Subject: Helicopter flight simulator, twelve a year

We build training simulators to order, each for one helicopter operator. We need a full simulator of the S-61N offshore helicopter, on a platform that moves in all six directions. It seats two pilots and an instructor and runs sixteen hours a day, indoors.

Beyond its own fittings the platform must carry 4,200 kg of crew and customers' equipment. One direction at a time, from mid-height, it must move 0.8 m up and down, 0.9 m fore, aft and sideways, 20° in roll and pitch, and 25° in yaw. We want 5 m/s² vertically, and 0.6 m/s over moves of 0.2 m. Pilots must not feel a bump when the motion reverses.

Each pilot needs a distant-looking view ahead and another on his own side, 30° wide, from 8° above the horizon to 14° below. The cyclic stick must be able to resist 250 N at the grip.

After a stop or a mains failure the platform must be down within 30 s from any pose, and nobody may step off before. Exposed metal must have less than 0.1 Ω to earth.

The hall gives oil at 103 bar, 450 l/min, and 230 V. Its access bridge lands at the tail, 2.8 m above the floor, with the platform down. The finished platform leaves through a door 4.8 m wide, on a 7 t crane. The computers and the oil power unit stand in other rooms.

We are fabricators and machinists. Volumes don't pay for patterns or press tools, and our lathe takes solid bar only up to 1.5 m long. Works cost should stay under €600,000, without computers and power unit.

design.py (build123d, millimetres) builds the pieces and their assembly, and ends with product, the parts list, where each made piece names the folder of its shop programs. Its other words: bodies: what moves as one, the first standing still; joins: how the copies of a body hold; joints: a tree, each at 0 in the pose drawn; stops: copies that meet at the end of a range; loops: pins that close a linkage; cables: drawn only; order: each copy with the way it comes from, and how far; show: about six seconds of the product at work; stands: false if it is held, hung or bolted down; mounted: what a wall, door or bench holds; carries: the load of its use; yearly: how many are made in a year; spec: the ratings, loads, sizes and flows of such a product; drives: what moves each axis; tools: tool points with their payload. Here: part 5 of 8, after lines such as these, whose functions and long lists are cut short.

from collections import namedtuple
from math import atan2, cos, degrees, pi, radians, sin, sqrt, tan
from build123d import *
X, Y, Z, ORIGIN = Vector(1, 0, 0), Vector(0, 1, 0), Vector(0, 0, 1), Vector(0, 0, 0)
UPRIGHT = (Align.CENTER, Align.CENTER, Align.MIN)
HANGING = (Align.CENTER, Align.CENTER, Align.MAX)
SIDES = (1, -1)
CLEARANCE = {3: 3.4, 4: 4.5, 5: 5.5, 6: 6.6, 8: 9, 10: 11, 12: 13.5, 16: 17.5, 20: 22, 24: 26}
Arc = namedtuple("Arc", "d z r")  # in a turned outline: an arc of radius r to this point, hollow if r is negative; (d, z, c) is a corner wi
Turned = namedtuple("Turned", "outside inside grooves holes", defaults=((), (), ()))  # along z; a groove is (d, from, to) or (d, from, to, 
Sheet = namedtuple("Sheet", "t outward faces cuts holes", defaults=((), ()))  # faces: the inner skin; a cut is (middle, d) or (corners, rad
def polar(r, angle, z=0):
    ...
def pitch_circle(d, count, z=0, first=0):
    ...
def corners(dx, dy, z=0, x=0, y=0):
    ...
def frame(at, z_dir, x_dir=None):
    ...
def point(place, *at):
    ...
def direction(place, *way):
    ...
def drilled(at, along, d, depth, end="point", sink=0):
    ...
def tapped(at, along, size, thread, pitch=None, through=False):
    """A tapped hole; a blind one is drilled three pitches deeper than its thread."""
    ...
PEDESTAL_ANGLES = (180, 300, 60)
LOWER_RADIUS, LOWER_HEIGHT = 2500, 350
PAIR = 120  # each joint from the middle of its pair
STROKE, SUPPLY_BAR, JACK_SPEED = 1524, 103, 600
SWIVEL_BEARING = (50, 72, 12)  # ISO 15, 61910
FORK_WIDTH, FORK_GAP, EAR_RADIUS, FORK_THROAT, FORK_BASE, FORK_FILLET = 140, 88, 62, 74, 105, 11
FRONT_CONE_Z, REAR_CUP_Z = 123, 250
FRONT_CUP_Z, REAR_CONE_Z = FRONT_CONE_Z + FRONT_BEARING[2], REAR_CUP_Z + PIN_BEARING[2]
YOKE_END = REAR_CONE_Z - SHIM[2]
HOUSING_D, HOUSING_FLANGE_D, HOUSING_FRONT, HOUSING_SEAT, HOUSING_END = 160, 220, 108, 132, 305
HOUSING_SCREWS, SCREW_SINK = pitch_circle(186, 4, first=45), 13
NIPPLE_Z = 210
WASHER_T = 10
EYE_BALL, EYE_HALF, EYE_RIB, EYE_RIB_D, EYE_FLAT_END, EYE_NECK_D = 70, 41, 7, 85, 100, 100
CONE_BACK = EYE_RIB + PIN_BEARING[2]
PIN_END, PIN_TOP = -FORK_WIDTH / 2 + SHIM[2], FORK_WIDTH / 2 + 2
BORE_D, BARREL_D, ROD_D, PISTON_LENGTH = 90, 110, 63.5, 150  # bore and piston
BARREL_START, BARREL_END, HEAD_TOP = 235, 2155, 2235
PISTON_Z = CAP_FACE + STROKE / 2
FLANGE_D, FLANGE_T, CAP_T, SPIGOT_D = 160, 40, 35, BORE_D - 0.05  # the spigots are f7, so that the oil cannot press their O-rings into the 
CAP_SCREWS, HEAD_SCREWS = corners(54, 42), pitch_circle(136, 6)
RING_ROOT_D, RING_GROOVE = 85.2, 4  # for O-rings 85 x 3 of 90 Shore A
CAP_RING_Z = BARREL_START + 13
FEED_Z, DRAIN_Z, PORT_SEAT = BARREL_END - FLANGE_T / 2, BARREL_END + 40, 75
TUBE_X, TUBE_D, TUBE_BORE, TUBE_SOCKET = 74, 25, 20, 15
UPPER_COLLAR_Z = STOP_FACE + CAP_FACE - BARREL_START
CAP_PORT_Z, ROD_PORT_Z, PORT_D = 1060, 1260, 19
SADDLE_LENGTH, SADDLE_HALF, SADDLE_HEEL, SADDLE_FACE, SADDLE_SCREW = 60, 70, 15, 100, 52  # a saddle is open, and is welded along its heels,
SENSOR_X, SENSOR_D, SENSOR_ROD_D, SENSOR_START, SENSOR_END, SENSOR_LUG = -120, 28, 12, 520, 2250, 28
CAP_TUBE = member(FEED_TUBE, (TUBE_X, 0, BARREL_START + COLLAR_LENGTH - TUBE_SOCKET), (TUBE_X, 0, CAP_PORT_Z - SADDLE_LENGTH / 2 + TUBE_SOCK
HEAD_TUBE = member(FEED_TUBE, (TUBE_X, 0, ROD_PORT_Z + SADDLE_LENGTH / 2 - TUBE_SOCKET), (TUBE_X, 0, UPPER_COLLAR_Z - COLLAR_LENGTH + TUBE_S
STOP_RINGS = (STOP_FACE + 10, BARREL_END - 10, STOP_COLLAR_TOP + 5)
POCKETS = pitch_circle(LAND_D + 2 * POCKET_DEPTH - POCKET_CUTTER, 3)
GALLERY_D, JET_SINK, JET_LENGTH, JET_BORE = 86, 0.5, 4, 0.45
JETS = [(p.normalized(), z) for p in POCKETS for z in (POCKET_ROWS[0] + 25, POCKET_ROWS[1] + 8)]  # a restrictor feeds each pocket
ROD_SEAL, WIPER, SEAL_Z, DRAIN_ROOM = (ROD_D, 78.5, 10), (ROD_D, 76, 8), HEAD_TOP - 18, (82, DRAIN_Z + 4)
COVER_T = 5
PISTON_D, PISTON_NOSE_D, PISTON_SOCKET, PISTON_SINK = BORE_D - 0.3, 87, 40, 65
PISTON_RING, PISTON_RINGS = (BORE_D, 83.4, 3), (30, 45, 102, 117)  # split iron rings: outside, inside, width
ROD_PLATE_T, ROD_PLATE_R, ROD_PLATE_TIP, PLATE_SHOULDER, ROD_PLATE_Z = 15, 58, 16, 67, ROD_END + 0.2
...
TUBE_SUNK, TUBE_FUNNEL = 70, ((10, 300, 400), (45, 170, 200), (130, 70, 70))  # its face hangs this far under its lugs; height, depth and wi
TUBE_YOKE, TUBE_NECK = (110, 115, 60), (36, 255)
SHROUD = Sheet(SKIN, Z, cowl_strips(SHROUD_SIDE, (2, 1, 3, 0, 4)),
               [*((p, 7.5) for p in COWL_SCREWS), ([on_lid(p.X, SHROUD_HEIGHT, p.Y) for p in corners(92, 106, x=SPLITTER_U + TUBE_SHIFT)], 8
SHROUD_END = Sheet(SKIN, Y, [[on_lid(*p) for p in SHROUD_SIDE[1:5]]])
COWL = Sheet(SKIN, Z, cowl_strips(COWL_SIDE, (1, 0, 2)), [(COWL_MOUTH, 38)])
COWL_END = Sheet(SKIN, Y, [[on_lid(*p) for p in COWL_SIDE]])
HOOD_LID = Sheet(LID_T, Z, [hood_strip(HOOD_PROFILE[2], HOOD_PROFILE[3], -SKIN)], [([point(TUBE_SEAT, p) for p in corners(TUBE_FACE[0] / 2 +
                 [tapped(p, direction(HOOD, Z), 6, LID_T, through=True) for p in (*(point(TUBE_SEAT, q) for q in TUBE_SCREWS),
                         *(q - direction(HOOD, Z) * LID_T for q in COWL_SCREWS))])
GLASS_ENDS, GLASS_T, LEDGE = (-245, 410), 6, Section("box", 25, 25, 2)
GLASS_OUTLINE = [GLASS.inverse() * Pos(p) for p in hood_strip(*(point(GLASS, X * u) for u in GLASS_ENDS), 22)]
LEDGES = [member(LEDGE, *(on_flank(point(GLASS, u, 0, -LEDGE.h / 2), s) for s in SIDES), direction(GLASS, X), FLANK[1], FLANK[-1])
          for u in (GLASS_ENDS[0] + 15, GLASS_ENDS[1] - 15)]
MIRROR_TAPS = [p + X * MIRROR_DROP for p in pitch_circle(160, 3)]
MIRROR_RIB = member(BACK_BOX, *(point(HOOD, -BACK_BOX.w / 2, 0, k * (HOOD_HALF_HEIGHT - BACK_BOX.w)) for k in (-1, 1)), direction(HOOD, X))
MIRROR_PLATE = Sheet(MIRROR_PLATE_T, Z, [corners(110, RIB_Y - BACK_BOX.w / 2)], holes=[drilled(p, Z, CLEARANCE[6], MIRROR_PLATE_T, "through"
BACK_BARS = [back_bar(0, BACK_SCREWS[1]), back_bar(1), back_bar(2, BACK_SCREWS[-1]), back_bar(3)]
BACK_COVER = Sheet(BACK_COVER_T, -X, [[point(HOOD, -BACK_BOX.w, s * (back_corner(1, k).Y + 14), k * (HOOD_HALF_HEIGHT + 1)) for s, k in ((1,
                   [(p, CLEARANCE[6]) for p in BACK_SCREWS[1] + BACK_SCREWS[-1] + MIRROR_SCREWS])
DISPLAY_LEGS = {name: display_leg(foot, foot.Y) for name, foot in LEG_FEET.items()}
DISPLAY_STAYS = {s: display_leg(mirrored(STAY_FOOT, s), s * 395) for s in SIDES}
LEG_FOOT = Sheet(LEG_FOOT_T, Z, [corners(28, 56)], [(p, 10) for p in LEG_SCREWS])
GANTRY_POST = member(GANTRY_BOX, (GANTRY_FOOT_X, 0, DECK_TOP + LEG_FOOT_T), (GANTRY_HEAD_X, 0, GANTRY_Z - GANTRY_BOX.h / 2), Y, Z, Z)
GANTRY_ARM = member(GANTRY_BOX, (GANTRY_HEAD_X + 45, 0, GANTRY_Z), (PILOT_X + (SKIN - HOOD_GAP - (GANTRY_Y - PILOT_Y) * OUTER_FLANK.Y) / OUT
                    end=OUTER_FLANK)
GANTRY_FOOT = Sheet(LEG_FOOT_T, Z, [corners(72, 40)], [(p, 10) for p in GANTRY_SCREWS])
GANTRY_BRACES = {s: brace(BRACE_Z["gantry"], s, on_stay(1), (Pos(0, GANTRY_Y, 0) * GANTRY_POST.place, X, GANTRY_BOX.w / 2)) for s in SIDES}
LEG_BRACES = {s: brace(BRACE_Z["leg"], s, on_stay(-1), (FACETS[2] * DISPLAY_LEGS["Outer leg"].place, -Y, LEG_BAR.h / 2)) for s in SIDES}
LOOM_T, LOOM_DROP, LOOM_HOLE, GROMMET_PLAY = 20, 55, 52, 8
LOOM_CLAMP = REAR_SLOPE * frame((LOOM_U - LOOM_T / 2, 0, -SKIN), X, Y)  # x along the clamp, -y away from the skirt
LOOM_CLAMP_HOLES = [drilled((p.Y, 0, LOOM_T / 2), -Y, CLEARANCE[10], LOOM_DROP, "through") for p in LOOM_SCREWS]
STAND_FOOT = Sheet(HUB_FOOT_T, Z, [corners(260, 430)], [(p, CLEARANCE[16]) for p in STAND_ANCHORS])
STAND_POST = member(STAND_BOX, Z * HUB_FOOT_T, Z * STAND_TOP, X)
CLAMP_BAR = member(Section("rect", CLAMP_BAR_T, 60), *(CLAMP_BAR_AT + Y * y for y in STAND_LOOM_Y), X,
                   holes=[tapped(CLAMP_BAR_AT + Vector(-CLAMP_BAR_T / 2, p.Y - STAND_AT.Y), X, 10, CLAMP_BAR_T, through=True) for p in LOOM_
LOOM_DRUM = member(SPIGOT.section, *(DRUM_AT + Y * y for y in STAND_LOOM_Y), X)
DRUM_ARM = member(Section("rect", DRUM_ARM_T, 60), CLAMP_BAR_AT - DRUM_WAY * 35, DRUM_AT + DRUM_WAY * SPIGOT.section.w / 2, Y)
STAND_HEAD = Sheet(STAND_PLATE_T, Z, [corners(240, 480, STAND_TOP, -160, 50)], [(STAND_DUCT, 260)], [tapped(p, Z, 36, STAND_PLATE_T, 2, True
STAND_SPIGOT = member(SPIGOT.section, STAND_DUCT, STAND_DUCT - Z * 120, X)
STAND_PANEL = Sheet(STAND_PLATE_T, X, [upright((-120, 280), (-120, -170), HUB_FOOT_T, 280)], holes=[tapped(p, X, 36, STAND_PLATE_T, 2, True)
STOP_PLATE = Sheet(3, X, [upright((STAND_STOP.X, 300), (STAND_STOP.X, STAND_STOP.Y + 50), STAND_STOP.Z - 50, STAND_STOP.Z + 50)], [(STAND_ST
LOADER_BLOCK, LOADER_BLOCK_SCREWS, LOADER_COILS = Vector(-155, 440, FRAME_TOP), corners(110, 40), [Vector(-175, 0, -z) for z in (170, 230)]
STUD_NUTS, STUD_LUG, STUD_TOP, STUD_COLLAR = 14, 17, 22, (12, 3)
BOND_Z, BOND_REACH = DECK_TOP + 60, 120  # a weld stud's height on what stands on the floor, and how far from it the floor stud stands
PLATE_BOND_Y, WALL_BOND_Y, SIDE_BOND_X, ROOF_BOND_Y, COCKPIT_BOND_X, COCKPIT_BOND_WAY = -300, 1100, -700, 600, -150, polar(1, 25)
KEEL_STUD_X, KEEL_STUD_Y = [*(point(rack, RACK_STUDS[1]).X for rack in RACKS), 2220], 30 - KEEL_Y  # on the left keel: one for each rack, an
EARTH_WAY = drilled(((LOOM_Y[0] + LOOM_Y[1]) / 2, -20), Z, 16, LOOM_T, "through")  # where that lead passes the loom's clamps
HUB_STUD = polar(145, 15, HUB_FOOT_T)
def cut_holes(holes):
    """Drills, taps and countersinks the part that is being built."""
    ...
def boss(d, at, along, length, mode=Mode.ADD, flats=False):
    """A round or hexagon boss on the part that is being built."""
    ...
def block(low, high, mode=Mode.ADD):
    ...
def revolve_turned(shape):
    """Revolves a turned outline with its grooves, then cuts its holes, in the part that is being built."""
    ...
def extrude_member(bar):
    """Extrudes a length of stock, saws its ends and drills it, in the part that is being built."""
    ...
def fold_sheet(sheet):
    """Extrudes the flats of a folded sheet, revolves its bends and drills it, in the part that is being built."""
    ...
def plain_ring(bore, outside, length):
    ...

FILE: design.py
def make_grip():
    with BuildPart() as grip:
        revolve_turned(Turned([(36, -GRIP_DEPTH, 2), (33, -30), (46, 0), (46, 30, 8)], [(STICK_D + 0.1, -GRIP_DEPTH), (STICK_D + 0.1, 0), (0, 0), (0, 30)]))
        boss(12, (0, 7, 30), Z, 10)  # trim or beeper switch
        boss(8, (0, -8, 30), Z, 5)  # trim release
    return grip.part


def make_tie_link():
    with BuildPart() as link:
        extrude_member(TIE_LINK)
    return link.part


def make_link_screw():
    d, length, threaded = SHOULDER
    with BuildPart() as screw:
        revolve_turned(Turned([(8, -threaded), (8, 0), (d - 0.04, 0), (d - 0.04, length), (16, length), (16, length + 7, 0.5)]))
        boss(5, Z * (length + 7), -Z, 4, Mode.SUBTRACT, flats=True)
    return screw.part


def make_pedal_post():
    with BuildPart() as post:
        revolve_turned(PEDAL_POST)
    return post.part


def make_pedal_arm():
    with BuildPart() as arm:
        with BuildSketch():
            Circle(32)
            SlotCenterPoint((PEDAL_ARM / 2, 0), (PEDAL_ARM, 0), 30)
            Circle(HUB_D / 2 + 0.2, mode=Mode.SUBTRACT)
        extrude(amount=12)
        cut_holes(PEDAL_ARM_HOLES)
    return arm.part


def make_pedal_bar():
    with BuildPart() as bar:
        fold_sheet(PEDAL_BAR)
    return bar.part


def make_toe_brake():
    with BuildPart() as pad:
        Box(*TOE_PAD, align=UPRIGHT)
    return pad.part


def make_floor_stool():
    with BuildPart() as stool:
        fold_sheet(STOOL)
    return stool.part


def make_raised_floor():
    with BuildPart() as floor:
        fold_sheet(RAISED_FLOOR)
    return floor.part


def make_right_raised_floor():
    with BuildPart() as floor:
        fold_sheet(RIGHT_RAISED_FLOOR)
    return floor.part


def make_floor_hatch():
    with BuildPart() as hatch:
        fold_sheet(FLOOR_HATCH)
    return hatch.part


def make_stick_hatch():
    with BuildPart() as hatch:
        fold_sheet(STICK_HATCH)
    return hatch.part


def make_pedal_hatch():
    with BuildPart() as hatch:
        fold_sheet(PEDAL_HATCH)
    return hatch.part


def make_console_side():
    with BuildPart() as side:
        fold_sheet(CONSOLE_SIDE)
    return side.part


def make_console_lid():
    with BuildPart() as lid:
        fold_sheet(CONSOLE_LID)
    return lid.part


def make_main_panel():
    with BuildPart() as panel:
        fold_sheet(MAIN_PANEL)
    return panel.part


def make_panel_cheek():
    with BuildPart() as cheek:
        fold_sheet(PANEL_CHEEK)
    return cheek.part


def make_overhead_panel():
    with BuildPart() as panel:
        fold_sheet(OVERHEAD)
    return panel.part


def make_instrument_cluster():
    with BuildPart() as cluster:
        Box(*CLUSTER_SIZE, 4, align=UPRIGHT)
        Box(178, 374, 70, align=HANGING)
        with Locations(Z * 2), GridLocations(88, 92, 2, 4):
            Cylinder(38, 2, align=UPRIGHT, mode=Mode.SUBTRACT)
        cut_holes([drilled(p, Z, CLEARANCE[4], 4, "through") for p in CLUSTER_SCREWS])
    return cluster.part


def make_quadrant_case():
    slot = (QUADRANT_PIVOT + 4) * tan(radians(QUADRANT_SWING)) + 5 / cos(radians(QUADRANT_SWING))
    with BuildPart() as case:
        Box(170, 50, 4, align=UPRIGHT)
        Box(*QUADRANT_BODY, align=HANGING)
        block((-slot, -3.1, -QUADRANT_PIVOT - 15), (slot, 3.1, 4), Mode.SUBTRACT)
        boss(8.05, (0, -12.1, -QUADRANT_PIVOT), Y, 24.2, Mode.SUBTRACT)
        cut_holes([drilled(p, Z, CLEARANCE[4], 4, "through") for p in QUADRANT_SCREWS])
    return case.part


def make_quadrant_lever():
    with BuildPart() as lever:
        block((-5, -3, -QUADRANT_PIVOT - 8), (5, 3, 110))
        boss(8, (0, -12, -QUADRANT_PIVOT), Y, 24)
        boss(30, (0, -18, 110), Y, 36)
    return lever.part


# ======================================================================== displays
def make_hood_flank():
    with BuildPart() as flank:
        fold_sheet(HOOD_FLANK)
    return flank.part


def make_hood_front():
    with BuildPart() as front:
        fold_sheet(HOOD_FRONT)
    return front.part


def make_hood_lid():
    with BuildPart() as lid:
        fold_sheet(HOOD_LID)
    return lid.part


def make_lower_ledge():
    with BuildPart() as ledge:
        extrude_member(LEDGES[0])
    return ledge.part


def make_upper_ledge():
    with BuildPart() as ledge:
        extrude_member(LEDGES[1])
    return ledge.part


def make_back_top_bar():
    with BuildPart() as bar:
        extrude_member(BACK_BARS[0])
    return bar.part


def make_back_side_bar():
    with BuildPart() as bar:
        extrude_member(BACK_BARS[1])
    return bar.part


def make_back_bottom_bar():
    with BuildPart() as bar:
        extrude_member(BACK_BARS[2])
    return bar.part


def make_back_cover():
    with BuildPart() as cover:
        fold_sheet(BACK_COVER)
    return cover.part


def make_mirror_rib():
    with BuildPart() as rib:
        extrude_member(MIRROR_RIB)
    return rib.part


def make_mirror_plate():
    with BuildPart() as plate:
        fold_sheet(MIRROR_PLATE)
    return plate.part


def make_shroud():
    with BuildPart() as shroud:
        fold_sheet(SHROUD)
    return shroud.part


def make_shroud_end():
    with BuildPart() as end:
        fold_sheet(SHROUD_END)
    return end.part


def make_cowl():
    with BuildPart() as cowl:
        fold_sheet(COWL)
    return cowl.part

def make_cowl_end():
    with BuildPart() as end:
        fold_sheet(COWL_END)
    return end.part


def make_outer_leg():
    with BuildPart() as leg:
        extrude_member(DISPLAY_LEGS["Outer leg"])
    return leg.part


def make_inner_leg():
    with BuildPart() as leg:
        extrude_member(DISPLAY_LEGS["Inner leg"])
    return leg.part


def make_raked_leg():
    with BuildPart() as leg:
        extrude_member(DISPLAY_LEGS["Raked leg"])
    return leg.part


def make_right_stay():
    with BuildPart() as stay:
        extrude_member(DISPLAY_STAYS[1])
    return stay.part


def make_left_stay():
    with BuildPart() as stay:
        extrude_member(DISPLAY_STAYS[-1])
    return stay.part


def make_right_gantry_brace():
    with BuildPart() as brace:
        extrude_member(GANTRY_BRACES[1])
    return brace.part


def make_right_leg_brace():
    with BuildPart() as brace:
        extrude_member(LEG_BRACES[1])
    return brace.part


def make_left_gantry_brace():
    with BuildPart() as brace:
        extrude_member(GANTRY_BRACES[-1])
    return brace.part


def make_left_leg_brace():
    with BuildPart() as brace:
        extrude_member(LEG_BRACES[-1])
    return brace.part


def make_leg_foot():
    with BuildPart() as foot:
        fold_sheet(LEG_FOOT)
    return foot.part


def make_gantry_post():
    with BuildPart() as post:
        extrude_member(GANTRY_POST)
    return post.part


def make_gantry_arm():
    with BuildPart() as arm:
        extrude_member(GANTRY_ARM)
    return arm.part


def make_gantry_foot():
    with BuildPart() as foot:
        fold_sheet(GANTRY_FOOT)
    return foot.part


def make_beamsplitter():
    with BuildPart() as beamsplitter:
        fold_sheet(Sheet(GLASS_T, Z, [[p.position for p in GLASS_OUTLINE]]))
    return beamsplitter.part


def make_concave_mirror():
    """It faces +z, is cut higher than its axis, and has a boss bonded to its back."""
    rim, back = 640, MIRROR_R + MIRROR_T
    edge = (2 * rim, MIRROR_BOSS + back - sqrt(back**2 - rim**2))
    with BuildPart() as glass:
        revolve_turned(Turned([(0, MIRROR_BOSS), Arc(*edge, back)]))
        with Locations(X * (MIRROR_DROP + MIRROR_RISE)):
            Box(*MIRROR_SIZE[::-1], 2 * edge[1], mode=Mode.INTERSECT)
        boss(200, X * MIRROR_DROP, Z, 2 * MIRROR_BOSS)
        with Locations(Z * (MIRROR_BOSS + back)):
            Sphere(MIRROR_R, rotation=(90, 90, 0), mode=Mode.SUBTRACT)
        cut_holes([tapped(p, Z, 6, 14) for p in MIRROR_TAPS])
    return glass.part


def make_mirror_shim():
    return plain_ring(*MIRROR_SHIM)


def make_hood_spacer():
    return plain_ring(6.4, 16, MOUTH_GAP - 2 * SKIN)


def make_display_tube():
    """It looks along -z; its four lugs lie on z = 0."""
    with BuildPart() as tube:
        with BuildSketch(Plane.XY.offset(-TUBE_SUNK)):
            RectangleRounded(*TUBE_FACE, 40)
        extrude(amount=TUBE_SUNK + TUBE_FUNNEL[0][0])
        for z, *size in TUBE_FUNNEL:
            with BuildSketch(Plane.XY.offset(z)):
                RectangleRounded(*size, 30)
        loft(ruled=True)
        boss(TUBE_YOKE[0], Z * TUBE_YOKE[1], Z, TUBE_YOKE[2])  # deflection yoke
        boss(TUBE_NECK[0], ORIGIN, Z, TUBE_NECK[1])
        for p in TUBE_SCREWS:
            block((p.X * 0.8, p.Y - 15, 0), (p.X * 1.06, p.Y + 15, 3))
        cut_holes([drilled(p, Z, CLEARANCE[6], 3, "through") for p in TUBE_SCREWS])
    return tube.part


# ======================================================================== services
def make_loom_clamp():
    """One of two like halves."""
    with BuildPart() as clamp:
        with BuildSketch():
            with Locations((LOOM_ENDS[0], 0)):
                Rectangle(LOOM_ENDS[1] - LOOM_ENDS[0], LOOM_DROP, align=(Align.MIN, Align.MAX))
            with Locations(*((y, -LOOM_DROP) for y in LOOM_Y)):
                Circle(LOOM_HOLE / 2, mode=Mode.SUBTRACT)
        extrude(amount=LOOM_T)
        cut_holes([*LOOM_CLAMP_HOLES, EARTH_WAY])
    return clamp.part


def rubber_bush(bore, hole, length=FLOOR_T):
    """Its flange lies on z = 0; it is a little over the size of its hole."""
    with BuildPart() as bush:
        revolve_turned(Turned([(hole + 0.4, -length, 0.5), (hole + 0.4, 0), (hole + 8, 0), (hole + 8, 3, 1)], [(bore, -length), (bore, 3)]))
    return bush.part


def make_loom_bush_45():
    return rubber_bush(45, LOOM_HOLE)


def make_loom_bush_38():
    return rubber_bush(38, LOOM_HOLE)


def make_grommet_16():
    return rubber_bush(10, 16)


def make_grommet_38():
    return rubber_bush(32, 38)


def make_grommet_60():
    return rubber_bush(DESK_HOLE - 6, DESK_HOLE, DESK_T)


def make_grommet_78():
    return rubber_bush(72, 78)


def make_grommet_98():
    return rubber_bush(92, 98)


def make_grommet_108():
    return rubber_bush(102, 108)


def rubber_trim(opening, corner):
    """Lines an opening with round corners; its flange lies on z = 0."""
    with BuildPart() as trim:
        for over, height, mode in ((0.2, -FLOOR_T, Mode.ADD), (4, 3, Mode.ADD), (-3, -FLOOR_T, Mode.SUBTRACT), (-3, 3, Mode.SUBTRACT)):
            with BuildSketch() as outline:
                Polygon(*opening, align=None)
                fillet(outline.vertices(), corner)
                offset(amount=over)
            extrude(outline.sketch, height, dir=Z, mode=mode)
    return trim.part


def make_edge_trim():
    return rubber_trim([(p.Y, p.Z) for p in RIB_WINDOW], RIB_WINDOW_R)


def make_window_trim():
    return rubber_trim(corners(WEB_WINDOW[0] / 2, WEB_WINDOW[1] / 2), WEB_WINDOW[2])


def make_slot_trim():
    return rubber_trim(corners(FLOOR_SLOT[0] / 2, FLOOR_SLOT[1] / 2), FLOOR_SLOT[2])


def make_duct_cuff():
    return plain_ring(*CUFF)


def make_branch_cuff():
    return plain_ring(*BRANCH_CUFF)


def make_air_outlet():
    """A flanged sleeve, in which the end of a hose is clamped, with a grille over it."""
    with BuildPart() as outlet:
        with BuildSketch():
            SlotOverall(*OUTLET_FLANGE[:2])
        extrude(amount=OUTLET_FLANGE[2])
        boss(OUTLET_SLEEVE[0], ORIGIN, Z, OUTLET_SLEEVE[1])
        boss(BRANCH_D, ORIGIN, Z, OUTLET_SLEEVE[1], Mode.SUBTRACT)
        for y, half in ((0, 51), (-25, 44), (25, 44)):
            block((-half, y - 1, OUTLET_SLEEVE[1] - 8), (half, y + 1, OUTLET_SLEEVE[1]))
        cut_holes([drilled(p, Z, CLEARANCE[8], OUTLET_FLANGE[2], "through") for p in OUTLET_SCREWS])
    return outlet.part


def make_stand_foot():
    with BuildPart() as foot:
        fold_sheet(STAND_FOOT)
    return foot.part


def make_stand_post():
    with BuildPart() as post:
        extrude_member(STAND_POST)
    return post.part


def make_stand_head():
    with BuildPart() as head:
        fold_sheet(STAND_HEAD)
    return head.part


def make_stand_spigot():
    with BuildPart() as spigot:
        extrude_member(STAND_SPIGOT)
    return spigot.part


def make_clamp_bar():
    with BuildPart() as bar:
        extrude_member(CLAMP_BAR)
    return bar.part


def make_loom_drum():
    with BuildPart() as drum:
        extrude_member(LOOM_DRUM)
    return drum.part


def make_drum_arm():
    with BuildPart() as arm:
        extrude_member(DRUM_ARM)
    return arm.part


def make_stand_panel():
    with BuildPart() as panel:
        fold_sheet(STAND_PANEL)
    return panel.part


def make_stop_plate():
    with BuildPart() as plate:
        fold_sheet(STOP_PLATE)
    return plate.part


def make_bulkhead_socket():
    with BuildPart() as socket:
        revolve_turned(Turned([(36, -18), (36, 0), (52, 0), (52, 70, 3)]))
    return socket.part


def make_loader_block():
    """It hangs under the floor."""
    with BuildPart() as unit:
        block((-125, -55, -10), (125, 55, 0))
        block((-95, -45, -300), (95, 45, 0))
        for p in LOADER_COILS:
            boss(44, p, X, 80)
        cut_holes([drilled(p, -Z, CLEARANCE[8], 10, "through") for p in LOADER_BLOCK_SCREWS])
    return unit.part


# ======================================================================== assembly
PLACES, BODIES, JOINS, GROUPS = {}, {"base": []}, [], []
JOINTS, LOOPS, STOPS, DRIVES, CABLES, MOUNTED, BONDS = [], [], [], [], [], [], []
rounded = lambda v: [round(k, 6) for k in v]
on_site = lambda p: rounded(Vector(p) + Z * SCREED)


class Group:
    """Pieces that are put together aside, in their order, and then go in as one. Places are given in the group's frame."""

    def __init__(self, name, place=Location(), body="base"):
        self.name, self.place, self.body, self.steps, self.copies = name, place, body, [], []

    def copy(self, piece, place, body=None):
        PLACES.setdefault(piece, []).append(self.place * place)
        name = f"{piece}-{len(PLACES[piece])}"
        BODIES.setdefault(body or self.body, []).append(name)
        self.copies.append(name)
        return name

    def step(self, names, way, travel, before=None, **more):
        way, moves = direction(self.place, Vector(way).normalized()), before if isinstance(before, list) else [before]
        self.steps.append({"put": names, **({"path": [rounded(move) for move in (way * travel, *moves)]} if before else {"from": rounded(way), "travel": travel}), **more})

    def put(self, piece, place=Location(), way=Z, travel=100, body=None, before=None, **joins):
        """One copy comes in from `way`, after the move or moves from `before` if there are any; weld=[...], press=[...] and so on name what it is joined to."""
        return self.several(piece, [place], way, travel, body, before, **joins)[0]

    def several(self, piece, places, way=Z, travel=100, body=None, before=None, **joins):
        """Copies that don't touch each other come in together."""
        names = [self.copy(piece, place, body) for place in places]
        self.step(names, way, travel, before)
        JOINS.extend([name, other, how] for name in names for how, others in joins.items() for other in others)
        return names

    def screws(self, piece, points, way, travel, body=None, before=None):
        """Screws or fittings at these points, all with their heads toward `way`."""
        return self.several(piece, [frame(at, way) for at in points], way, travel, body, before)

    def nuts(self, piece, points, way, wall):
        """Rivet or clinch nuts, set in `wall` from the side `way`."""
        JOINS.extend([nut, wall, "crimp" if piece == "Rivet nut" else "press"] for nut in self.screws(piece, points, way, 20))

    def bearing(self, size, place, travel, cup_body, cone_body):
        """A tapered roller bearing goes in with the back of its cup first."""
        cup, cone = self.copy(f"Cup {size}", place, cup_body), self.copy(f"Cone {size}", place, cone_body)
        self.step([cup, cone], direction(place, Z), travel)
        return cup, cone

    def take(self, group, way, travel, before=None, **more):
        GROUPS.append({"group": group.name, "steps": group.steps})
        self.copies += group.copies
        self.step(["@" + group.name], way, travel, before, **more)

    def follow(self, group):
        """Steps that were written in another frame go on in this group."""
        self.steps += group.steps
        self.copies += group.copies


def hinge(name, on, moves, at, axis, **more):
    JOINTS.append({"name": name, "type": "hinge", "on": on, "moves": moves, "at": on_site(at), "axis": rounded(axis), **more})


def weld_stud(group, metal, host, at, way):
    """An earth stud is welded on to `host`; returns where its lead ends."""
    group.put(f"{metal} earth stud", frame(at, way), way, 30, weld=[host])
    return point(group.place, Vector(at) + way * STUD_LUG)


def bond(group, metal, host, at, way, along):
    """A weld stud on an upright face, with a strap that runs `along` the floor to a floor stud; returns the place of that stud, on the floor or under it."""
    lug = weld_stud(group, metal, host, at, way)
    end, side = lug + direction(group.place, along) * BOND_REACH, 1 if lug.Z > DECK_TOP else -1
    stud = Vector(end.X, end.Y, DECK_TOP if side > 0 else FRAME_TOP)
    FLOOR_TAPS.append(stud)
    BONDS.append((lug, stud, side))
    return stud


site = Group("site")

# ---- The six legs: where each joint, yoke and jack lies
Leg = namedtuple("Leg", "number side pedestal block lower_housing upper_housing lower_yoke upper_yoke jack eye")
LEGS = []
for angle in PEDESTAL_ANGLES:
    for side in SIDES:
        pedestal, corner = Rot(0, 0, angle), Rot(0, 0, angle + 60 * side)
        low = pedestal * frame((LOWER_RADIUS, side * PAIR, LOWER_HEIGHT), X, Z)
        high = corner * Pos(0, -side * PAIR, 0) * BLOCK_FRAME
        up = (high.position - low.position).normalized()
        low_pin, high_pin = up.cross(direction(low, Z)).normalized() * side, up.cross(direction(high, Z)).normalized() * side
        LEGS.append(Leg(len(LEGS) + 1, side, pedestal, corner, low, high, frame(low.position, direction(low, Z), low_pin), frame(high.position, direction(high, Z), high_pin),
                        frame(low.position, up, low_pin), frame(high.position, -up, high_pin)))


def fit_yoke(into, housing_place, yoke_place, fixed, turning):
    """A yoke is set in its housing on two preloaded bearings, and the housing is screwed into its walls."""
    unit = Group(turning, housing_place, fixed)
    housing = unit.put("Yoke housing")
    front = unit.bearing(32016, frame(Z * FRONT_CUP_Z, -Z), 60, fixed, turning)
    unit.put("Yoke seal", Pos(0, 0, HOUSING_FRONT + 1), -Z, 30, press=[housing])
    yoke = unit.put("Yoke", housing_place.inverse() * yoke_place, -Z, 180, turning, press=[front[1]])
    rear = unit.bearing(32012, Pos(0, 0, REAR_CUP_Z), 70, fixed, turning)
    JOINS.extend([[front[0], housing, "press"], [rear[0], housing, "press"], [rear[1], yoke, "press"]])
    unit.put("Bearing shim", Pos(0, 0, YOKE_END), Z, 50, turning)
    unit.put("Clamp washer", Pos(0, 0, REAR_CONE_Z), Z, 50, turning)
    unit.screws("Bolt M16x35", [Z * (REAR_CONE_Z + WASHER_T)], Z, 70, turning)
    unit.put("End cover", Pos(0, 0, HOUSING_END - 10), Z, 20, press=[housing])
    into.take(unit, direction(into.place.inverse() * housing_place, -Z), 200)
    fixing = Group(turning + " fixing", housing_place, fixed)
    fixing.screws("Cap screw M12x30", [p + Z * (HOUSING_FRONT + SCREW_SINK) for p in HOUSING_SCREWS], -Z, 60)
    fixing.screws("Grease nipple", [(HOUSING_D / 2, 0, NIPPLE_Z)], X, 150)
    into.follow(fixing)


def fill_eye(group, eye, body, yoke_body):
    """Two bearings and two seals go into a jack's eye."""
    for s in SIDES:
        cup, _ = group.bearing(32012, frame(X * s * EYE_RIB, X * s), 50, body, yoke_body)
        JOINS.append([cup, eye, "press"])
        group.put("Eye seal", frame(X * s * EYE_HALF, -X * s), X * s, 20, body, press=[eye])
    group.put("Pin spacer", frame(-X * CONE_BACK, -X), -X, 25, yoke_body)


def pin_eye(into, yoke_place, body, clear):
    pinning = Group(body + " pinning", yoke_place, body)
    pinning.put("Cross pin", frame(ORIGIN, X), X, FORK_WIDTH - 1, before=clear)
    pinning.put("Bearing shim", frame(X * PIN_END, -X), -X, 15)
    pinning.put("Clamp washer", frame(-X * FORK_WIDTH / 2, -X), -X, 15)
    pinning.screws("Bolt M16x35", [-X * (FORK_WIDTH / 2 + WASHER_T)], -X, 37)
    pinning.put("Grease nipple", frame(X * PIN_TOP, X), X, 20, before=clear)
    into.follow(pinning)


def build_jack(leg):
    """Returns the jack and its moving copies."""
    n = leg.number
    barrel_body, rod_body, plate_body = f"barrel {n}", f"rod {n}", f"plate {n}"
    jack = Group(f"jack {n}", leg.jack, barrel_body)
    barrel = jack.put("Barrel")
    collars = [jack.put("Port collar", Pos(0, 0, BARREL_START), -Z, 190, weld=[barrel]), jack.put("Port collar", frame(Z * UPPER_COLLAR_Z, -Z, X), Z, 380, weld=[barrel])]
    jack.put("Head flange", Location(), Z, 60, weld=[barrel])
    jack.several("Sensor lug", [Pos(0, 0, z - SADDLE_LENGTH / 2) for z in (CAP_PORT_Z, ROD_PORT_Z)], -X, 40, weld=[barrel])
    feed = Group(f"cap tube {n}", leg.jack, barrel_body)
    tubes = [feed.put("Cap tube", CAP_TUBE.place)]
    feed.put("Lead cleat", Pos(0, 0, CLEAT_AT.Z), -Z, 190, solder=tubes)
    out = direction(leg.jack, X) * 100
    jack.take(feed, Z, TUBE_SOCKET + 2, out)
    tubes.append(jack.put("Head tube", HEAD_TUBE.place, -Z, TUBE_SOCKET + 2, before=out))
    saddles = [jack.put("Valve saddle", frame(Z * (z - s * SADDLE_LENGTH / 2), Z * s, X), Z * s, TUBE_SOCKET + 2, before=out, weld=[barrel]) for s, z in zip(SIDES, (CAP_PORT_Z, ROD_PORT_Z))]
    JOINS.extend([tube, socket, "solder"] for tube, *sockets in zip(tubes, collars, saddles) for socket in sockets)

    cap = Group(f"cap {n}", leg.jack, barrel_body)
    cap_copy = cap.put("Cap")
    cap.put("Barrel O-ring", Pos(0, 0, CAP_RING_Z + RING_GROOVE / 2), Z, 20)
    fill_eye(cap, cap_copy, barrel_body, f"lower yoke {n}")
    jack.take(cap, -Z, 40)
    jack.screws("Cap screw M10x55", [p + Z * (BARREL_START - CAP_T) for p in CAP_SCREWS], -Z, 340)

    rod = Group(f"rod {n}", leg.jack, rod_body)
    piston = rod.put("Piston", Pos(0, 0, PISTON_Z))
    for z in (*PISTON_RINGS[1::-1], *PISTON_RINGS[2:]):
        rod.put("Piston ring", Pos(0, 0, PISTON_Z + z) * Rot(0, 0, 6 * z), -Z if z < PISTON_LENGTH / 2 else Z, 60)
    rod.put("Rod", Location(), Z, 60)
    rod.screws("Cap screw M20x80", [Z * (PISTON_Z + PISTON_SINK)], -Z, 160)
    jack.take(rod, Z, 1200)

    guide = Group(f"stop tube {n}", leg.jack, barrel_body)
    stop_tube = guide.put("Stop tube")
    for way in POCKETS:
        guide.screws("Restrictor", [out * (GALLERY_D / 2 - JET_SINK) + Z * z for out, z in JETS if out == way.normalized()], way, 10)
    for z, way, travel in zip(STOP_RINGS[1::-1] + STOP_RINGS[2:], (-Z, -Z, Z), (230, 20, 20)):
        guide.put("Barrel O-ring", Pos(0, 0, z + RING_GROOVE / 2), way, travel)
    jack.take(guide, Z, 1120)
    head = Group(f"head {n}", leg.jack, barrel_body)
    head_copy = head.put("Head")
    head.put("Rod seal", frame(Z * SEAL_Z, -Z), Z, 40)
    head.put("Wiper", Pos(0, 0, HEAD_TOP - WIPER[2]), Z, 20, press=[head_copy])
    jack.take(head, Z, 900)
    jack.put("Head cover", Pos(0, 0, HEAD_TOP), Z, 820)
    jack.screws("Cap screw M10x100", [p + Z * (HEAD_TOP + COVER_T) for p in HEAD_SCREWS], Z, 110)

    sensor = [jack.copy("Transducer tube", Pos(SENSOR_X, 0, 0)), jack.copy("Transducer rod", Pos(SENSOR_X, 0, 0), plate_body)]
    jack.step(sensor, Z, 1800)
    jack.screws("Set screw M8x14", [(SENSOR_X - SENSOR_D / 2 - 14, 0, z) for z in (CAP_PORT_Z, ROD_PORT_Z)], -X, 30)

    carrier = Group(f"plate {n}", leg.jack * Pos(0, 0, ROD_PLATE_Z), plate_body)
    plate = carrier.put("Rod plate")
    rings = [carrier.copy("Outer ring 61910", Location()), carrier.copy("Inner ring 61910", Location(), rod_body)]
    carrier.step(rings, -Z, 30)
    swivel = Group(f"swivel {n}", leg.eye, rod_body)
    eye = swivel.put("Rod eye")
    swivel.take(carrier, Z, 80)
    JOINS.extend([[rings[0], plate, "press"], [rings[1], eye, "press"]])
    fill_eye(swivel, eye, rod_body, f"upper yoke {n}")
    jack.take(swivel, Z, 70)
    jack.screws("Transducer nut", [(SENSOR_X, 0, ROD_PLATE_Z + ROD_PLATE_T)], Z, 20, plate_body)

    valves = Group(f"manifold {n}", leg.jack, barrel_body)
    valves.put("Manifold")
    valves.screws("Port O-ring", [(SADDLE_FACE + 1, 0, z) for z in (CAP_PORT_Z, ROD_PORT_Z)], -X, 10)
    valves.put("Abort valve", Pos(VALVE_X, 0, MANIFOLD_TOP), Z, 30)
    valves.put("Servo valve", Pos(VALVE_X, 0, VALVE_Z), Z, 30)
    valves.screws("Cap screw M10x200", [p + Z * (VALVE_Z + VALVE_BODY) for p in VALVE_SCREWS], Z, 210)
    valves.put("Filter", Pos(VALVE_X, 0, MANIFOLD_BOTTOM), -Z, 30)
    valves.screws("Cap screw M10x160", [p + Z * (MANIFOLD_BOTTOM - FILTER_HEAD) for p in FILTER_SCREWS], -Z, 170)
    valves.several("Relief valve", [frame(p, -Y, X * s) for s, p in RELIEFS.items()], -Y, 30)
    valves.screws("Cap screw M6x55", [p - Y * RELIEF_BODY for p in RELIEF_SCREWS], -Y, 65)
    valves.screws("Pressure transducer", [(VALVE_X + PORT_CIRCLE, PORT_SEAT, GAUGE_Z)], Y, 20)
    valves.screws("Port plug", [(CROSS_HOLE_X, PORT_SEAT, z) for z in (HOSE_P_Z, HOSE_T_Z)], Y, 20)
    valves.screws("Port plug", [place.position for place in JACK_TAILS[-leg.side]], X, 20)
    jack.take(valves, X, 60)
    jack.screws("Cap screw M10x120", MANIFOLD_SCREWS, X, 190)
    jack.several("Hose tail", JACK_TAILS[leg.side], X, 30)
    feed_pipe = frame(PIPE_PORTS[1][0] + Y * BANJO_RISE + PIPE_WAY * (BANJO_REACH - BANJO_SOCKET), PIPE_WAY)
    for s, piece, place in ((1, "Bearing pipe", feed_pipe), (-1, "Drain pipe", Location())):
        line = Group(f"bearing pipe {n}{'ab'[s < 0]}", leg.jack, barrel_body)
        pipe = line.put(piece, place)
        for port, way in zip(PIPE_PORTS[s], (PIPE_WAY, -PIPE_WAY)):
            line.put("Banjo", frame(port, Y * s, way), -way, 25, crimp=[pipe])
        jack.take(line, Y * s, 30)

    low, high, up = leg.jack.position, leg.eye.position, direction(leg.jack, Z)
    # The six strokes keep these passive hinges within -8 to 74 degrees of upright (lower yoke), -57 to 7 (lower pin) and -34 to 29 (upper pin); they carry no range
    hinge(f"lower yoke {n}", "base", f"lower yoke {n}", point(leg.lower_yoke, Z * FRONT_CUP_Z), direction(leg.lower_yoke, Z))
    hinge(f"lower pin {n}", f"lower yoke {n}", barrel_body, low, direction(leg.jack, X))
    JOINTS.append({"name": f"jack {n}", "type": "slide", "on": barrel_body, "moves": plate_body, "at": on_site(low + up * BARREL_END), "axis": rounded(up),
                   "range": [-STROKE / 2, STROKE / 2]})
    hinge(f"swivel {n}", plate_body, rod_body, low + up * (ROD_PLATE_Z + SWIVEL_BEARING[2] / 2), up)
    hinge(f"upper pin {n}", rod_body, f"upper yoke {n}", high, direction(leg.eye, X))
    shaft = direction(leg.upper_yoke, Z)
    if n == 1:
        hinge("upper yoke 1", "upper yoke 1", "platform", high + shaft * FRONT_CUP_Z, shaft)
    else:  # each of the yoke's two bearings closes the loop
        LOOPS.extend({"between": [f"upper yoke {n}", "platform"], "at": on_site(high + shaft * z), "axis": rounded(shaft)} for z in (FRONT_CUP_Z - 12, REAR_CUP_Z + 10))
    STOPS.extend([{"joint": f"jack {n}", "at": -STROKE / 2, "between": [piston, cap_copy]}, {"joint": f"jack {n}", "at": STROKE / 2, "between": [piston, stop_tube]}])
    push = round(SUPPLY_BAR / 10 * pi * BORE_D**2 / 4, -2)
    DRIVES.append({"joint": f"jack {n}", "by": [barrel, piston], "rated": push, "peak": push, "speed": JACK_SPEED})  # it pulls half of what it pushes
    moving = [c for c in jack.copies if c not in BODIES[barrel_body] and c not in BODIES[f"lower yoke {n}"]]
    return jack, moving


def fit_card(group, place, piece):
    """A card on four spacers; `place` lies on the panel that carries it."""
    way = direction(place, Z)
    group.screws("Card spacer", [point(place, p) for p in CARD_HOLES], way, 200)
    card = group.put(piece, place * Pos(0, 0, CARD_RISE), way, 200)
    group.screws("Cap screw M4x16", [point(place, p + Z * (CARD_RISE + CARD_T)) for p in CARD_HOLES], way, 200)
    return card


def fill_housing(group, housing):
    """The glands and the cards of the control box or a cabinet."""
    for s in SIDES:
        at = housing.gland + Y * s * housing.half
        group.put("Cable gland", frame(at, Y * s, -X * s), Y * s, 20)
        group.screws("Control gland", [at + CONTROL_GLAND], Y * s, 20)
    for card, piece in zip(housing.cards, ("Servo card", "Servo card", "Relay card")):
        fit_card(group, card, piece)

def fit_box(into, housing):
    """The control box is welded up, filled and anchored; its door is hooked in behind the sill and screwed on by its hinge."""
    box, out = Group("control box", housing.place), direction(housing.place, X)
    body = box.put("Box body")
    face = box.put("Box face", way=X, weld=[body])
    for y in (BOX_HALF, -housing.half):
        box.put("Box end", Pos(0, y, 0), Y * y, weld=[body, face])
    fill_housing(box, housing)
    box.put("Pressure gauge", BOX_TOP * Pos(BOX_GAUGE, 0, BOX_T), direction(BOX_TOP, Z), 70, clamp=[face])
    box.several("Box chart", [BOX_TOP * Pos(x, 0, BOX_T) for x in BOX_CHARTS], direction(BOX_TOP, Z), 20, glue=[face])
    into.take(box, X, 200)
    door = Group("box door", housing.place, "box door")
    leaf = door.put("Box door")
    leaves = [door.copy("Box hinge", BOX_HINGE, "base"), door.copy("Box hinge leaf", BOX_HINGE)]
    door.step(leaves, X, 30)
    JOINS.append([leaves[1], leaf, "weld"])
    door.step([door.copy("Escutcheon", BOX_LATCH), door.copy("T handle", BOX_LATCH, "box handle")], X, 30)
    door.screws("Button screw M4x8", [point(BOX_LATCH, p - Z * BOX_DOOR_T) for p in ESCUTCHEON_SCREWS], -X, 20)
    door.put("Box cam", BOX_LATCH * Pos(0, 0, -CAM_REACH - CAM_T), -X, 20, "box handle")
    door.screws("Washer M8", [point(BOX_LATCH, -Z * (CAM_REACH + CAM_T))], -X, 20, "box handle")
    door.screws("Button screw M8x16", [point(BOX_LATCH, -Z * (CAM_REACH + CAM_T + 1.6))], -X, 25, "box handle")
    closing = Group("box fixing", housing.place)
    MOUNTED.extend([body, *(closing.put("Anchor M10", Pos(p + Z * BOX_T), Z, 90, before=out * 200) for p in BOX_ANCHORS)])
    closing.take(door, Z, 20, out * 100)
    closing.screws("Button screw M4x8", [point(BOX_HINGE, p) for p in BOX_HINGE_SCREWS], X, 20)
    into.follow(closing)


def fit_cabinet(into, housing, angle):
    cabinet = Group(f"cabinet {angle}", housing.place)
    foot = cabinet.put("Cabinet foot")
    plate = cabinet.put("Cabinet plate", weld=[foot])
    sides = [cabinet.put(name, Pos(0, y, 0), X, weld=[foot, plate]) for name, y in (("Indicator side", CABINET_HALF), ("Cabinet side", -housing.half))]
    cabinet.put("Cabinet roof", weld=[plate, *sides])
    cabinet.put("Pressure indicator", INDICATOR, Y, 20)
    cabinet.screws("Cap screw M4x16", [point(INDICATOR, p - Z * BOX_END_T) for p in INDICATOR_SCREWS], -Y, 25)
    fill_housing(cabinet, housing)
    cabinet.put("Cabinet cover", way=X)
    cabinet.screws("Button screw M4x8", [Vector(at) + X * CABINET_COVER.t for at, _ in CABINET_COVER.cuts], X, 20)
    into.take(cabinet, X, 200)
    fixing = Group(f"cabinet fixing {angle}", housing.place)
    MOUNTED.extend([foot, *fixing.screws("Cabinet anchor", [p + Z * CABINET_T for p in CABINET_ANCHORS], Z, 60)])
    into.follow(fixing)


# ---- Floor: sole plates, piping, pedestals, lower yokes, accumulators and boxes
middle_foot = site.put("Middle block foot")
middle = site.put("Middle block", HUB.place, weld=[middle_foot])
hub_lug = weld_stud(site, "Steel", middle_foot, HUB_STUD, Z)
MOUNTED += [middle_foot, *site.screws("Anchor M16", pitch_circle(2 * HUB_FOOT - 56, 3, HUB_FOOT_T, 30), Z, 60)]
for angle in PEDESTAL_ANGLES:
    floor = Group(f"floor {angle}", Rot(0, 0, angle))
    sole = floor.put("Sole plate")
    MOUNTED += [sole, *floor.screws("Anchor M24", [h.at for h in SOLE_HOLES if not h.tap], Z, 80)]
    MOUNTED.append(floor.put("Pipe stand", frame(X * STAND_X, X, Y)))
    pipes = floor.several("Main pipe", [Pos(0, 0, z) * MAIN_PIPE.place for z in MAIN_HEIGHTS], X, 1000, weld=[middle])
    splitter = floor.put("Pedestal block", SPLITTER.place, X, 40, weld=[*pipes, sole])
    for (name, bar), tee in list(zip(RISERS.items(), TEES))[::-1]:  # the lower one first
        riser = Group(f"{name.lower()} {angle}", floor.place)
        pipe = riser.put(name, bar.place)
        riser.put("Riser tee", Pos(tee) * RISER_TEE.place, Z, 30, weld=[pipe])
        floor.take(riser, Z, 300)
        JOINS.append([pipe, splitter, "weld"])
    floor.screws("Pressure transducer", [SUPPLY_SENSOR], Z, 20)
    for s in SIDES:
        floor.several("Hose tail", TEE_TAILS[s], Y * s)
    floor.screws("Accumulator tail", BOTTLE_PORTS, -Y, 30)
    site.follow(floor)
site.screws("Supply tail", [(HUB_FLATS / 2, 0, z) for z in MAIN_HEIGHTS], X, 30)

for angle in PEDESTAL_ANGLES:
    corner = Group(f"station {angle}", Rot(0, 0, angle))
    pedestal = Group(f"pedestal {angle}", corner.place)
    foot = pedestal.put("Pedestal foot", Pos(0, 0, SOLE_T))
    walls = [pedestal.put("Pedestal wall", frame((LOWER_RADIUS + z, 0, LOWER_HEIGHT), X, Z), weld=[foot]) for z in WALL_PLACES]
    for y, rim_y in ((CHEEK_Y + CHEEK_T, CHEEK_Y + CHEEK_T + RIM_T), (-CHEEK_Y, -CHEEK_Y - CHEEK_T)):
        cheek = pedestal.put("Pedestal cheek", frame(Y * y, -Y, X), Y * y, weld=[foot, *walls])
        pedestal.put("Cheek rim", frame(Y * rim_y, -Y, X), Y * y, weld=[cheek])
    for leg in LEGS:
        if leg.pedestal == corner.place:
            fit_yoke(pedestal, leg.lower_housing, leg.lower_yoke, "base", f"lower yoke {leg.number}")
    corner.take(pedestal, Z, 400)
    corner.screws("Bolt M24x65", [p + Z * FOOT_TOP for p in FOOT_BOLTS], Z, 75)
    out, down = Vector(OFF_SLOPE.X, 0, OFF_SLOPE.Y), Vector(DOWNHILL.X, 0, DOWNHILL.Y)
    for c in BOTTLES:
        bottle = corner.put("Accumulator", frame((c.X, BOTTLE_SHIFT, c.Y), Y), out, 200)
        seats = [Vector(c.X, s * (CHEEK_Y + CHEEK_T / 2), c.Y) for s in SIDES]
        corner.several("Accumulator strap", [frame(seat, -Y, down) for seat in seats], out, 150, clamp=[bottle])
        corner.screws("Bolt M10x20", [seat + down * k * STRAP_HOLE + out * (STRAP_GAP + STRAP_T) for seat in seats for k in SIDES], out, 30)
    MOUNTED.append(corner.put("Trunking", TRUNKING.place, Y, 150))
    if angle == BOX_ANGLE:
        fit_box(corner, HOUSINGS[angle])
    else:
        fit_cabinet(corner, HOUSINGS[angle], angle)
    site.follow(corner)

# ---- The jacks are stood in their lower yokes and pinned
ROD_COPIES = {}
for leg in LEGS:
    jack, ROD_COPIES[leg.number] = build_jack(leg)
    site.take(jack, direction(leg.jack, Z), 200)
    pin_eye(site, leg.lower_yoke, f"lower yoke {leg.number}", direction(leg.lower_yoke, -Z) * 500)

# ---- The truss is welded in a jig, from the bottom ring up
truss = Group("truss", body="platform")
TURNS = {a: Rot(0, 0, a) for a in PEDESTAL_ANGLES}
bottom = {a: truss.put("Bottom chord", turn * BOTTOM_CHORD.place) for a, turn in TURNS.items()}
for a, turn in TURNS.items():
    truss.put("Ring tie", turn * RING_TIE.place, weld=[bottom[a], bottom[(a + 120) % 360]])
posts, chords, diagonals = {}, {}, {}
for a, turn in TURNS.items():
    posts[a] = {s: truss.put("Truss post", turn * Pos(0, s * POST_Y, 0) * TRUSS_POST.place, weld=[bottom[a]]) for s in SIDES}
    truss.put("Truss brace", turn * TRUSS_BRACE.place, polar(1, a), 150, weld=posts[a].values())
    chords[a] = truss.put("Top chord", turn * TOP_CHORD.place, weld=posts[a].values())
    for s, name in ((1, "Left diagonal"), (-1, "Right diagonal")):
        diagonals[a, s] = truss.put(name, turn * END_DIAGONALS[s].place, polar(1, a), 150, weld=[posts[a][s]])
        truss.put("Gusset", turn * Pos(TRUSS_X + TRUSS_BOX.w / 2, s * POST_Y, 0), polar(1, a), 50, weld=[bottom[a], posts[a][s], diagonals[a, s]])
for a, turn in TURNS.items():
    after = (a + 120) % 360
    truss.put("Top tie", turn * TOP_TIE.place, Z, 150, weld=[chords[a], chords[after]])
    head = Group(f"joint block {a + 60}", turn * Rot(0, 0, 60) * BLOCK_FRAME, "platform")
    top = head.put("Block top", BLOCK_TOP)
    walls = [head.put("Block wall", Pos(0, 0, z), X, weld=[top]) for z in WALL_PLACES]
    cheeks = [head.put("Block cheek", frame(Y * y, -Y, X), X, 400, weld=[top, *walls]) for y in (BLOCK_HALF + BLOCK_CHEEK_T, -BLOCK_HALF)]
    back = head.put("Block back", Pos(0, 0, BLOCK_BACK), Z, weld=[top, *cheeks])
    truss.take(head, polar(1, a + 60), 200)
    JOINS.extend([back, other, "weld"] for other in (chords[a], chords[after], diagonals[a, 1], diagonals[after, -1]))
for p in PADS:
    truss.put("Truss pad", Pos(p + Z * TRUSS_TOP), weld=[chords[180 if p.X < 0 else 60 if p.Y > 0 else 300]])
for leg in LEGS:
    fit_yoke(truss, leg.upper_housing, leg.upper_yoke, "platform", f"upper yoke {leg.number}")

# ---- It is lowered over the jacks with their rods drawn in; the rods are run out into the yokes and pinned
site.take(truss, Z, 800, aside={c: rounded(direction(leg.jack, -Z) * STROKE / 3) for leg in LEGS for c in ROD_COPIES[leg.number]})
for leg in LEGS:
    pin_eye(site, leg.upper_yoke, f"upper yoke {leg.number}", direction(leg.upper_yoke, -Z) * 500)
for a, turn in TURNS.items():
    guard = Group(f"guard {a + 60}", turn * Rot(0, 0, 60) * BLOCK_FRAME * Pos(0, 0, BLOCK_NOSE - GUARD_T), "platform")
    guard.screws("Guard strut", [STRUT_AT + Z * (GUARD_T + STRUT_LENGTH)], -Z, 330)
    guard.put("Block guard", way=-Z)
    guard.screws("Cap screw M12x45", GUARD_SCREWS, -Z, 60)
    guard.screws("Prop stud", GUARD_STUDS, -Z, 40)
    site.follow(guard)

# ---- The deck's frame is welded up, bolted to the truss, floored and skirted
platform = Group("platform", body="platform")
deck = Group("deck frame", body="platform")
keels = {s: deck.put("Keel", Pos(0, s * KEEL_Y, 0) * KEEL.place) for s in SIDES}
keel_lugs = [weld_stud(deck, "Steel", keels[-1], (x, KEEL_STUD_Y, HEM_Z), Z) for x in KEEL_STUD_X]
bearer = deck.put("Bearer", BEARER.place, weld=keels.values())
for p in PADS:
    deck.put("Deck pad", Pos(p + Z * (TRUSS_TOP + PAD_T)), -Z, weld=[keels[1 if p.Y > 0 else -1] if p.X < BEARER_X else bearer])
webs = {s: deck.put("Keel web", Pos(0, s * KEEL_Y - WEB_T / 2, 0), weld=[keels[s]]) for s in SIDES}
loom_beam = deck.put("Loom beam", REAR_SLOPE * LOOM_BEAM.place, direction(REAR_SLOPE, -Z), weld=webs.values())
deck.put("Loom pad", REAR_SLOPE * LOOM_PAD.place, direction(REAR_SLOPE, -Z), weld=[loom_beam])
trays = []
for k, tray_bearer in enumerate(deck.several("Tray bearer", [Pos(x, 0, 0) * TRAY_BEARER.place for x in TRAY_BEARERS], Z, 300, weld=webs.values())):
    trays.append(deck.put("Cable tray", Pos(TRAY_FROM + TRAY_LENGTH * (k + 0.5), 0, 0), Z, 300, weld=[tray_bearer, *trays[-1:]]))
for slope in (FRONT_SLOPE, REAR_SLOPE):
    for s in SIDES:
        deck.put("Skirt strip", Pos(0, s * KEEL_Y, 0) * slope * STRIP.place, direction(slope, -Z), weld=[webs[s]])
beams = {x: deck.put("Cross beam", Pos(x, 0, 0) * CROSS_BEAM.place, weld=webs.values()) for x in CROSS_X}
plate_studs = [bond(deck, "Steel", beams[x], (x + s * BEAM.w / 2, PLATE_BOND_Y, BEAM_Z), X * s, X * s) for x, s in ((FLOOR_SEAMS[1], -1), *((x, 1) for x in FLOOR_SEAMS[1:-1]))]
edges = {s: deck.put(name, EDGE_BEAMS[s].place, Y * s, weld=beams.values()) for s, name in ((1, "Right edge beam"), (-1, "Left edge beam"))}
deck.put("End beam", Pos(END_X[0], 0, 0) * Rot(0, 0, 180) * END_BEAM.place, weld=edges.values())
tail_beam = deck.put("End beam", Pos(END_X[1], 0, 0) * END_BEAM.place, weld=[*edges.values(), *webs.values()])
ribs = {}
for x in RIB_X:
    for s in SIDES:
        ribs[x, s] = deck.put("Outrigger rib", Pos(x, 0, 0) * Rot(0, 0, 90 - 90 * s), Y * s, 150, weld=[webs[s], beams[x]])
for lugs, way, beam in (*((SIDE_LUGS[s], Y * s, edges[s]) for s in SIDES), (TAIL_LUGS, X, tail_beam)):
    deck.several("Lifting lug", [place * LUG.place for place in lugs], way, 30, weld=[beam])
platform.take(deck, Z, 200)
for x in RIB_X[1:]:  # where the air hoses pass
    platform.put("Edge trim", Pos(x, 0, 0) * Rot(0, 0, 180) * frame(RIB_BACK + X * RIB_T, X, Y), -X, 20, press=[ribs[x, -1]])
for s in SIDES:
    platform.several("Window trim", [frame(p + Y * s * (KEEL_Y + WEB_T / 2), Y * s, X) for p in WEB_WINDOWS], Y * s, 20, press=[webs[s]])
platform.screws("Bolt M16x35", [p + q + Z * (TRUSS_TOP + 2 * PAD_T) for p in PADS for q in PAD_BOLTS], Z, 45)
for letter, stud in zip("ABCDE", plate_studs):
    plate = Group(f"floor plate {letter}", body="platform")
    plate.put(f"Floor plate {letter}")
    plate.screws("Floor earth stud", [stud], -Z, 20)
    platform.take(plate, Z, 100)
platform.screws("Sunk screw M6x20", [h.at for k in range(5) for h in floor_plate(k).holes if h.sink], Z, 30)
FLOOR_LAID = len(platform.steps)


def bolt_down(screw, points, thickness, before=None):
    """Screws through a foot of this thickness into the floor."""
    FLOOR_TAPS.extend(points)
    return platform.screws(screw, [Vector(p.X, p.Y, DECK_TOP + thickness) for p in points], Z, 30, before=before)


for s, hand in ((1, "right"), (-1, "left")):
    outward = mirrored(direction(SIDE_SLOPE, -Z), s)
    for end in ("Front", "Rear"):
        platform.put(f"{end} {hand} skirt", way=Y * s)
    platform.screws("Button screw M6x12", [mirrored(p + X * x, s) + outward * SKIN for x in RIB_X for p in RIB_SCREWS], outward, 20)
    platform.screws("Button screw M6x12", [mirrored(p + Y * SKIN, s) for p in FASCIA_SCREWS], Y * s, 20)
lattice = Group("lattice", body="platform")
lay_bar = lambda name, *others, z=0, way=Y: lattice.put(name, Pos(0, 0, z) * LATTICE[name].place, way, 60, weld=others)
post = lay_bar("Lattice post")
rails = [lay_bar("Lattice rail", post, z=z) for z in LATTICE_LEVELS]
lattice.put("Lattice foot", LATTICE_SEAT, -Z, 30, weld=[lay_bar("Lattice heel", *rails)])
strut = lay_bar("Lattice strut", post)
lay_bar("Lattice hanger", strut)
lay_bar("Lattice tie", strut, post)
lay_bar("Lattice diagonal", *rails, way=-Y)
platform.take(lattice, Y, 200)
platform.screws("Cap screw M8x45", [p + Y * (SKIN + LATTICE_BAR.w) for p in STAY_SCREWS], Y, 55)
platform.screws("Bolt M10x20", [point(LATTICE_SEAT, p + Z * LATTICE_FOOT_T) for p in LATTICE_BOLTS], direction(LATTICE_SEAT, Z), 30)
platform.put("Front skirt", way=-X)
rear_skirt = Group("rear skirt", body="platform")
rear_panel = rear_skirt.put("Rear skirt")
stubs = rear_skirt.several("Branch stub", [Pos(p) * BRANCH_STUB.place for p in BRANCH_ROOTS], -DUCT_WAY, weld=[rear_panel])
spigot = rear_skirt.put("Duct spigot", SPIGOT.place, DUCT_WAY, weld=[rear_panel])
rear_skirt.put("Duct cuff", frame(DUCT_MOUTH, -DUCT_WAY), DUCT_WAY, 70, clamp=[spigot])
for p, stub in zip(BRANCH_ROOTS, stubs):
    rear_skirt.put("Branch cuff", frame(p - DUCT_WAY * BRANCH_LENGTH, DUCT_WAY), -DUCT_WAY, 120, clamp=[stub])
platform.take(rear_skirt, X, 250)
for slope, x, way in ((FRONT_SLOPE, DECK_FRONT, -X), (REAR_SLOPE, DECK_REAR, X)):
    platform.screws("Button screw M6x12", [point(slope, p + Y * s * KEEL_Y - Z * SKIN) for s in SIDES for p in STRIP_SCREWS], direction(slope, -Z), 20)
    platform.screws("Button screw M6x12", [Vector(x, y, BEAM_Z) + way * SKIN for y in FASCIA_Y], way, 20)


def clamp_loom(name, place, body):
    """Two halves squeeze a split bush on each cable and hose."""
    loom = Group(name, place, body)
    halves = [loom.put("Loom clamp", way=-Y)]
    loom.put("Grommet 16", Pos(EARTH_WAY.at + Z * LOOM_T), Z, 20, press=halves)
    bushes = [loom.copy(f"Loom bush {d}", Pos(y, -LOOM_DROP, LOOM_T)) for y, d in zip(LOOM_Y, LOOM_D)]
    loom.step(bushes, -Y, 40)
    halves.append(loom.put("Loom clamp", Pos(0, -2 * LOOM_DROP, LOOM_T) * Rot(180, 0, 0), -Y))
    JOINS.extend([bush, half, "clamp"] for bush in bushes for half in halves)
    loom.screws("Cap screw M10x120", [h.at - Y * 2 * LOOM_DROP for h in LOOM_CLAMP_HOLES], -Y, 130)
    return loom


platform.follow(clamp_loom("loom clamp", LOOM_CLAMP, "platform"))


def fit_rail(name, x, y, turn, hoop, mid, bay, bays, post="Rail post", foot="Rail foot", posts=None, gate_stop=False):
    """Posts and mid rails are slid up into the hoop and welded, then the feet. Returns the hoop."""
    rail = Group(name, Pos(x, y, DECK_TOP + RAIL_FOOT_T) * Rot(0, 0, turn), "platform")
    top = rail.put(hoop)
    if gate_stop:
        rail.put("Gate stop", rail.place.inverse() * GATE_STOP_AT, -Z, 850, weld=[top])
    legs = [top] + [rail.put(post, Pos(k * bay, 0, 0) * RAIL_POST.place, -Z, 600, weld=[top]) for k in range(1, 1 + (posts or bays - 1))] + [top]
    for k in range(bays):
        rail.put(mid, Pos(k * bay, 0, 0) * mid_rail(bay).place, -Z, 600, weld=sorted({legs[k], legs[k + 1]}))
    for k in range(bays + 1):
        rail.put(foot, Pos(k * bay, 0, -RAIL_FOOT_T), -Z, 30, weld=[legs[k]])
    bond(rail, "Steel", top, (RAIL.w / 2, 0, BOND_Z - rail.place.position.Z), X, X)
    platform.take(rail, Z, 100)
    bolt_down("Cap screw M8x20", [point(rail.place, p + X * k * bay) for k in range(bays + 1) for p in RAIL_FOOT_SCREWS], RAIL_FOOT_T)
    return top


# ---- Cabin. The racks and the console are bolted down first; the welded frame, with its door hung, is lowered over them and skinned
cabin = Group("cabin frame", body="platform")
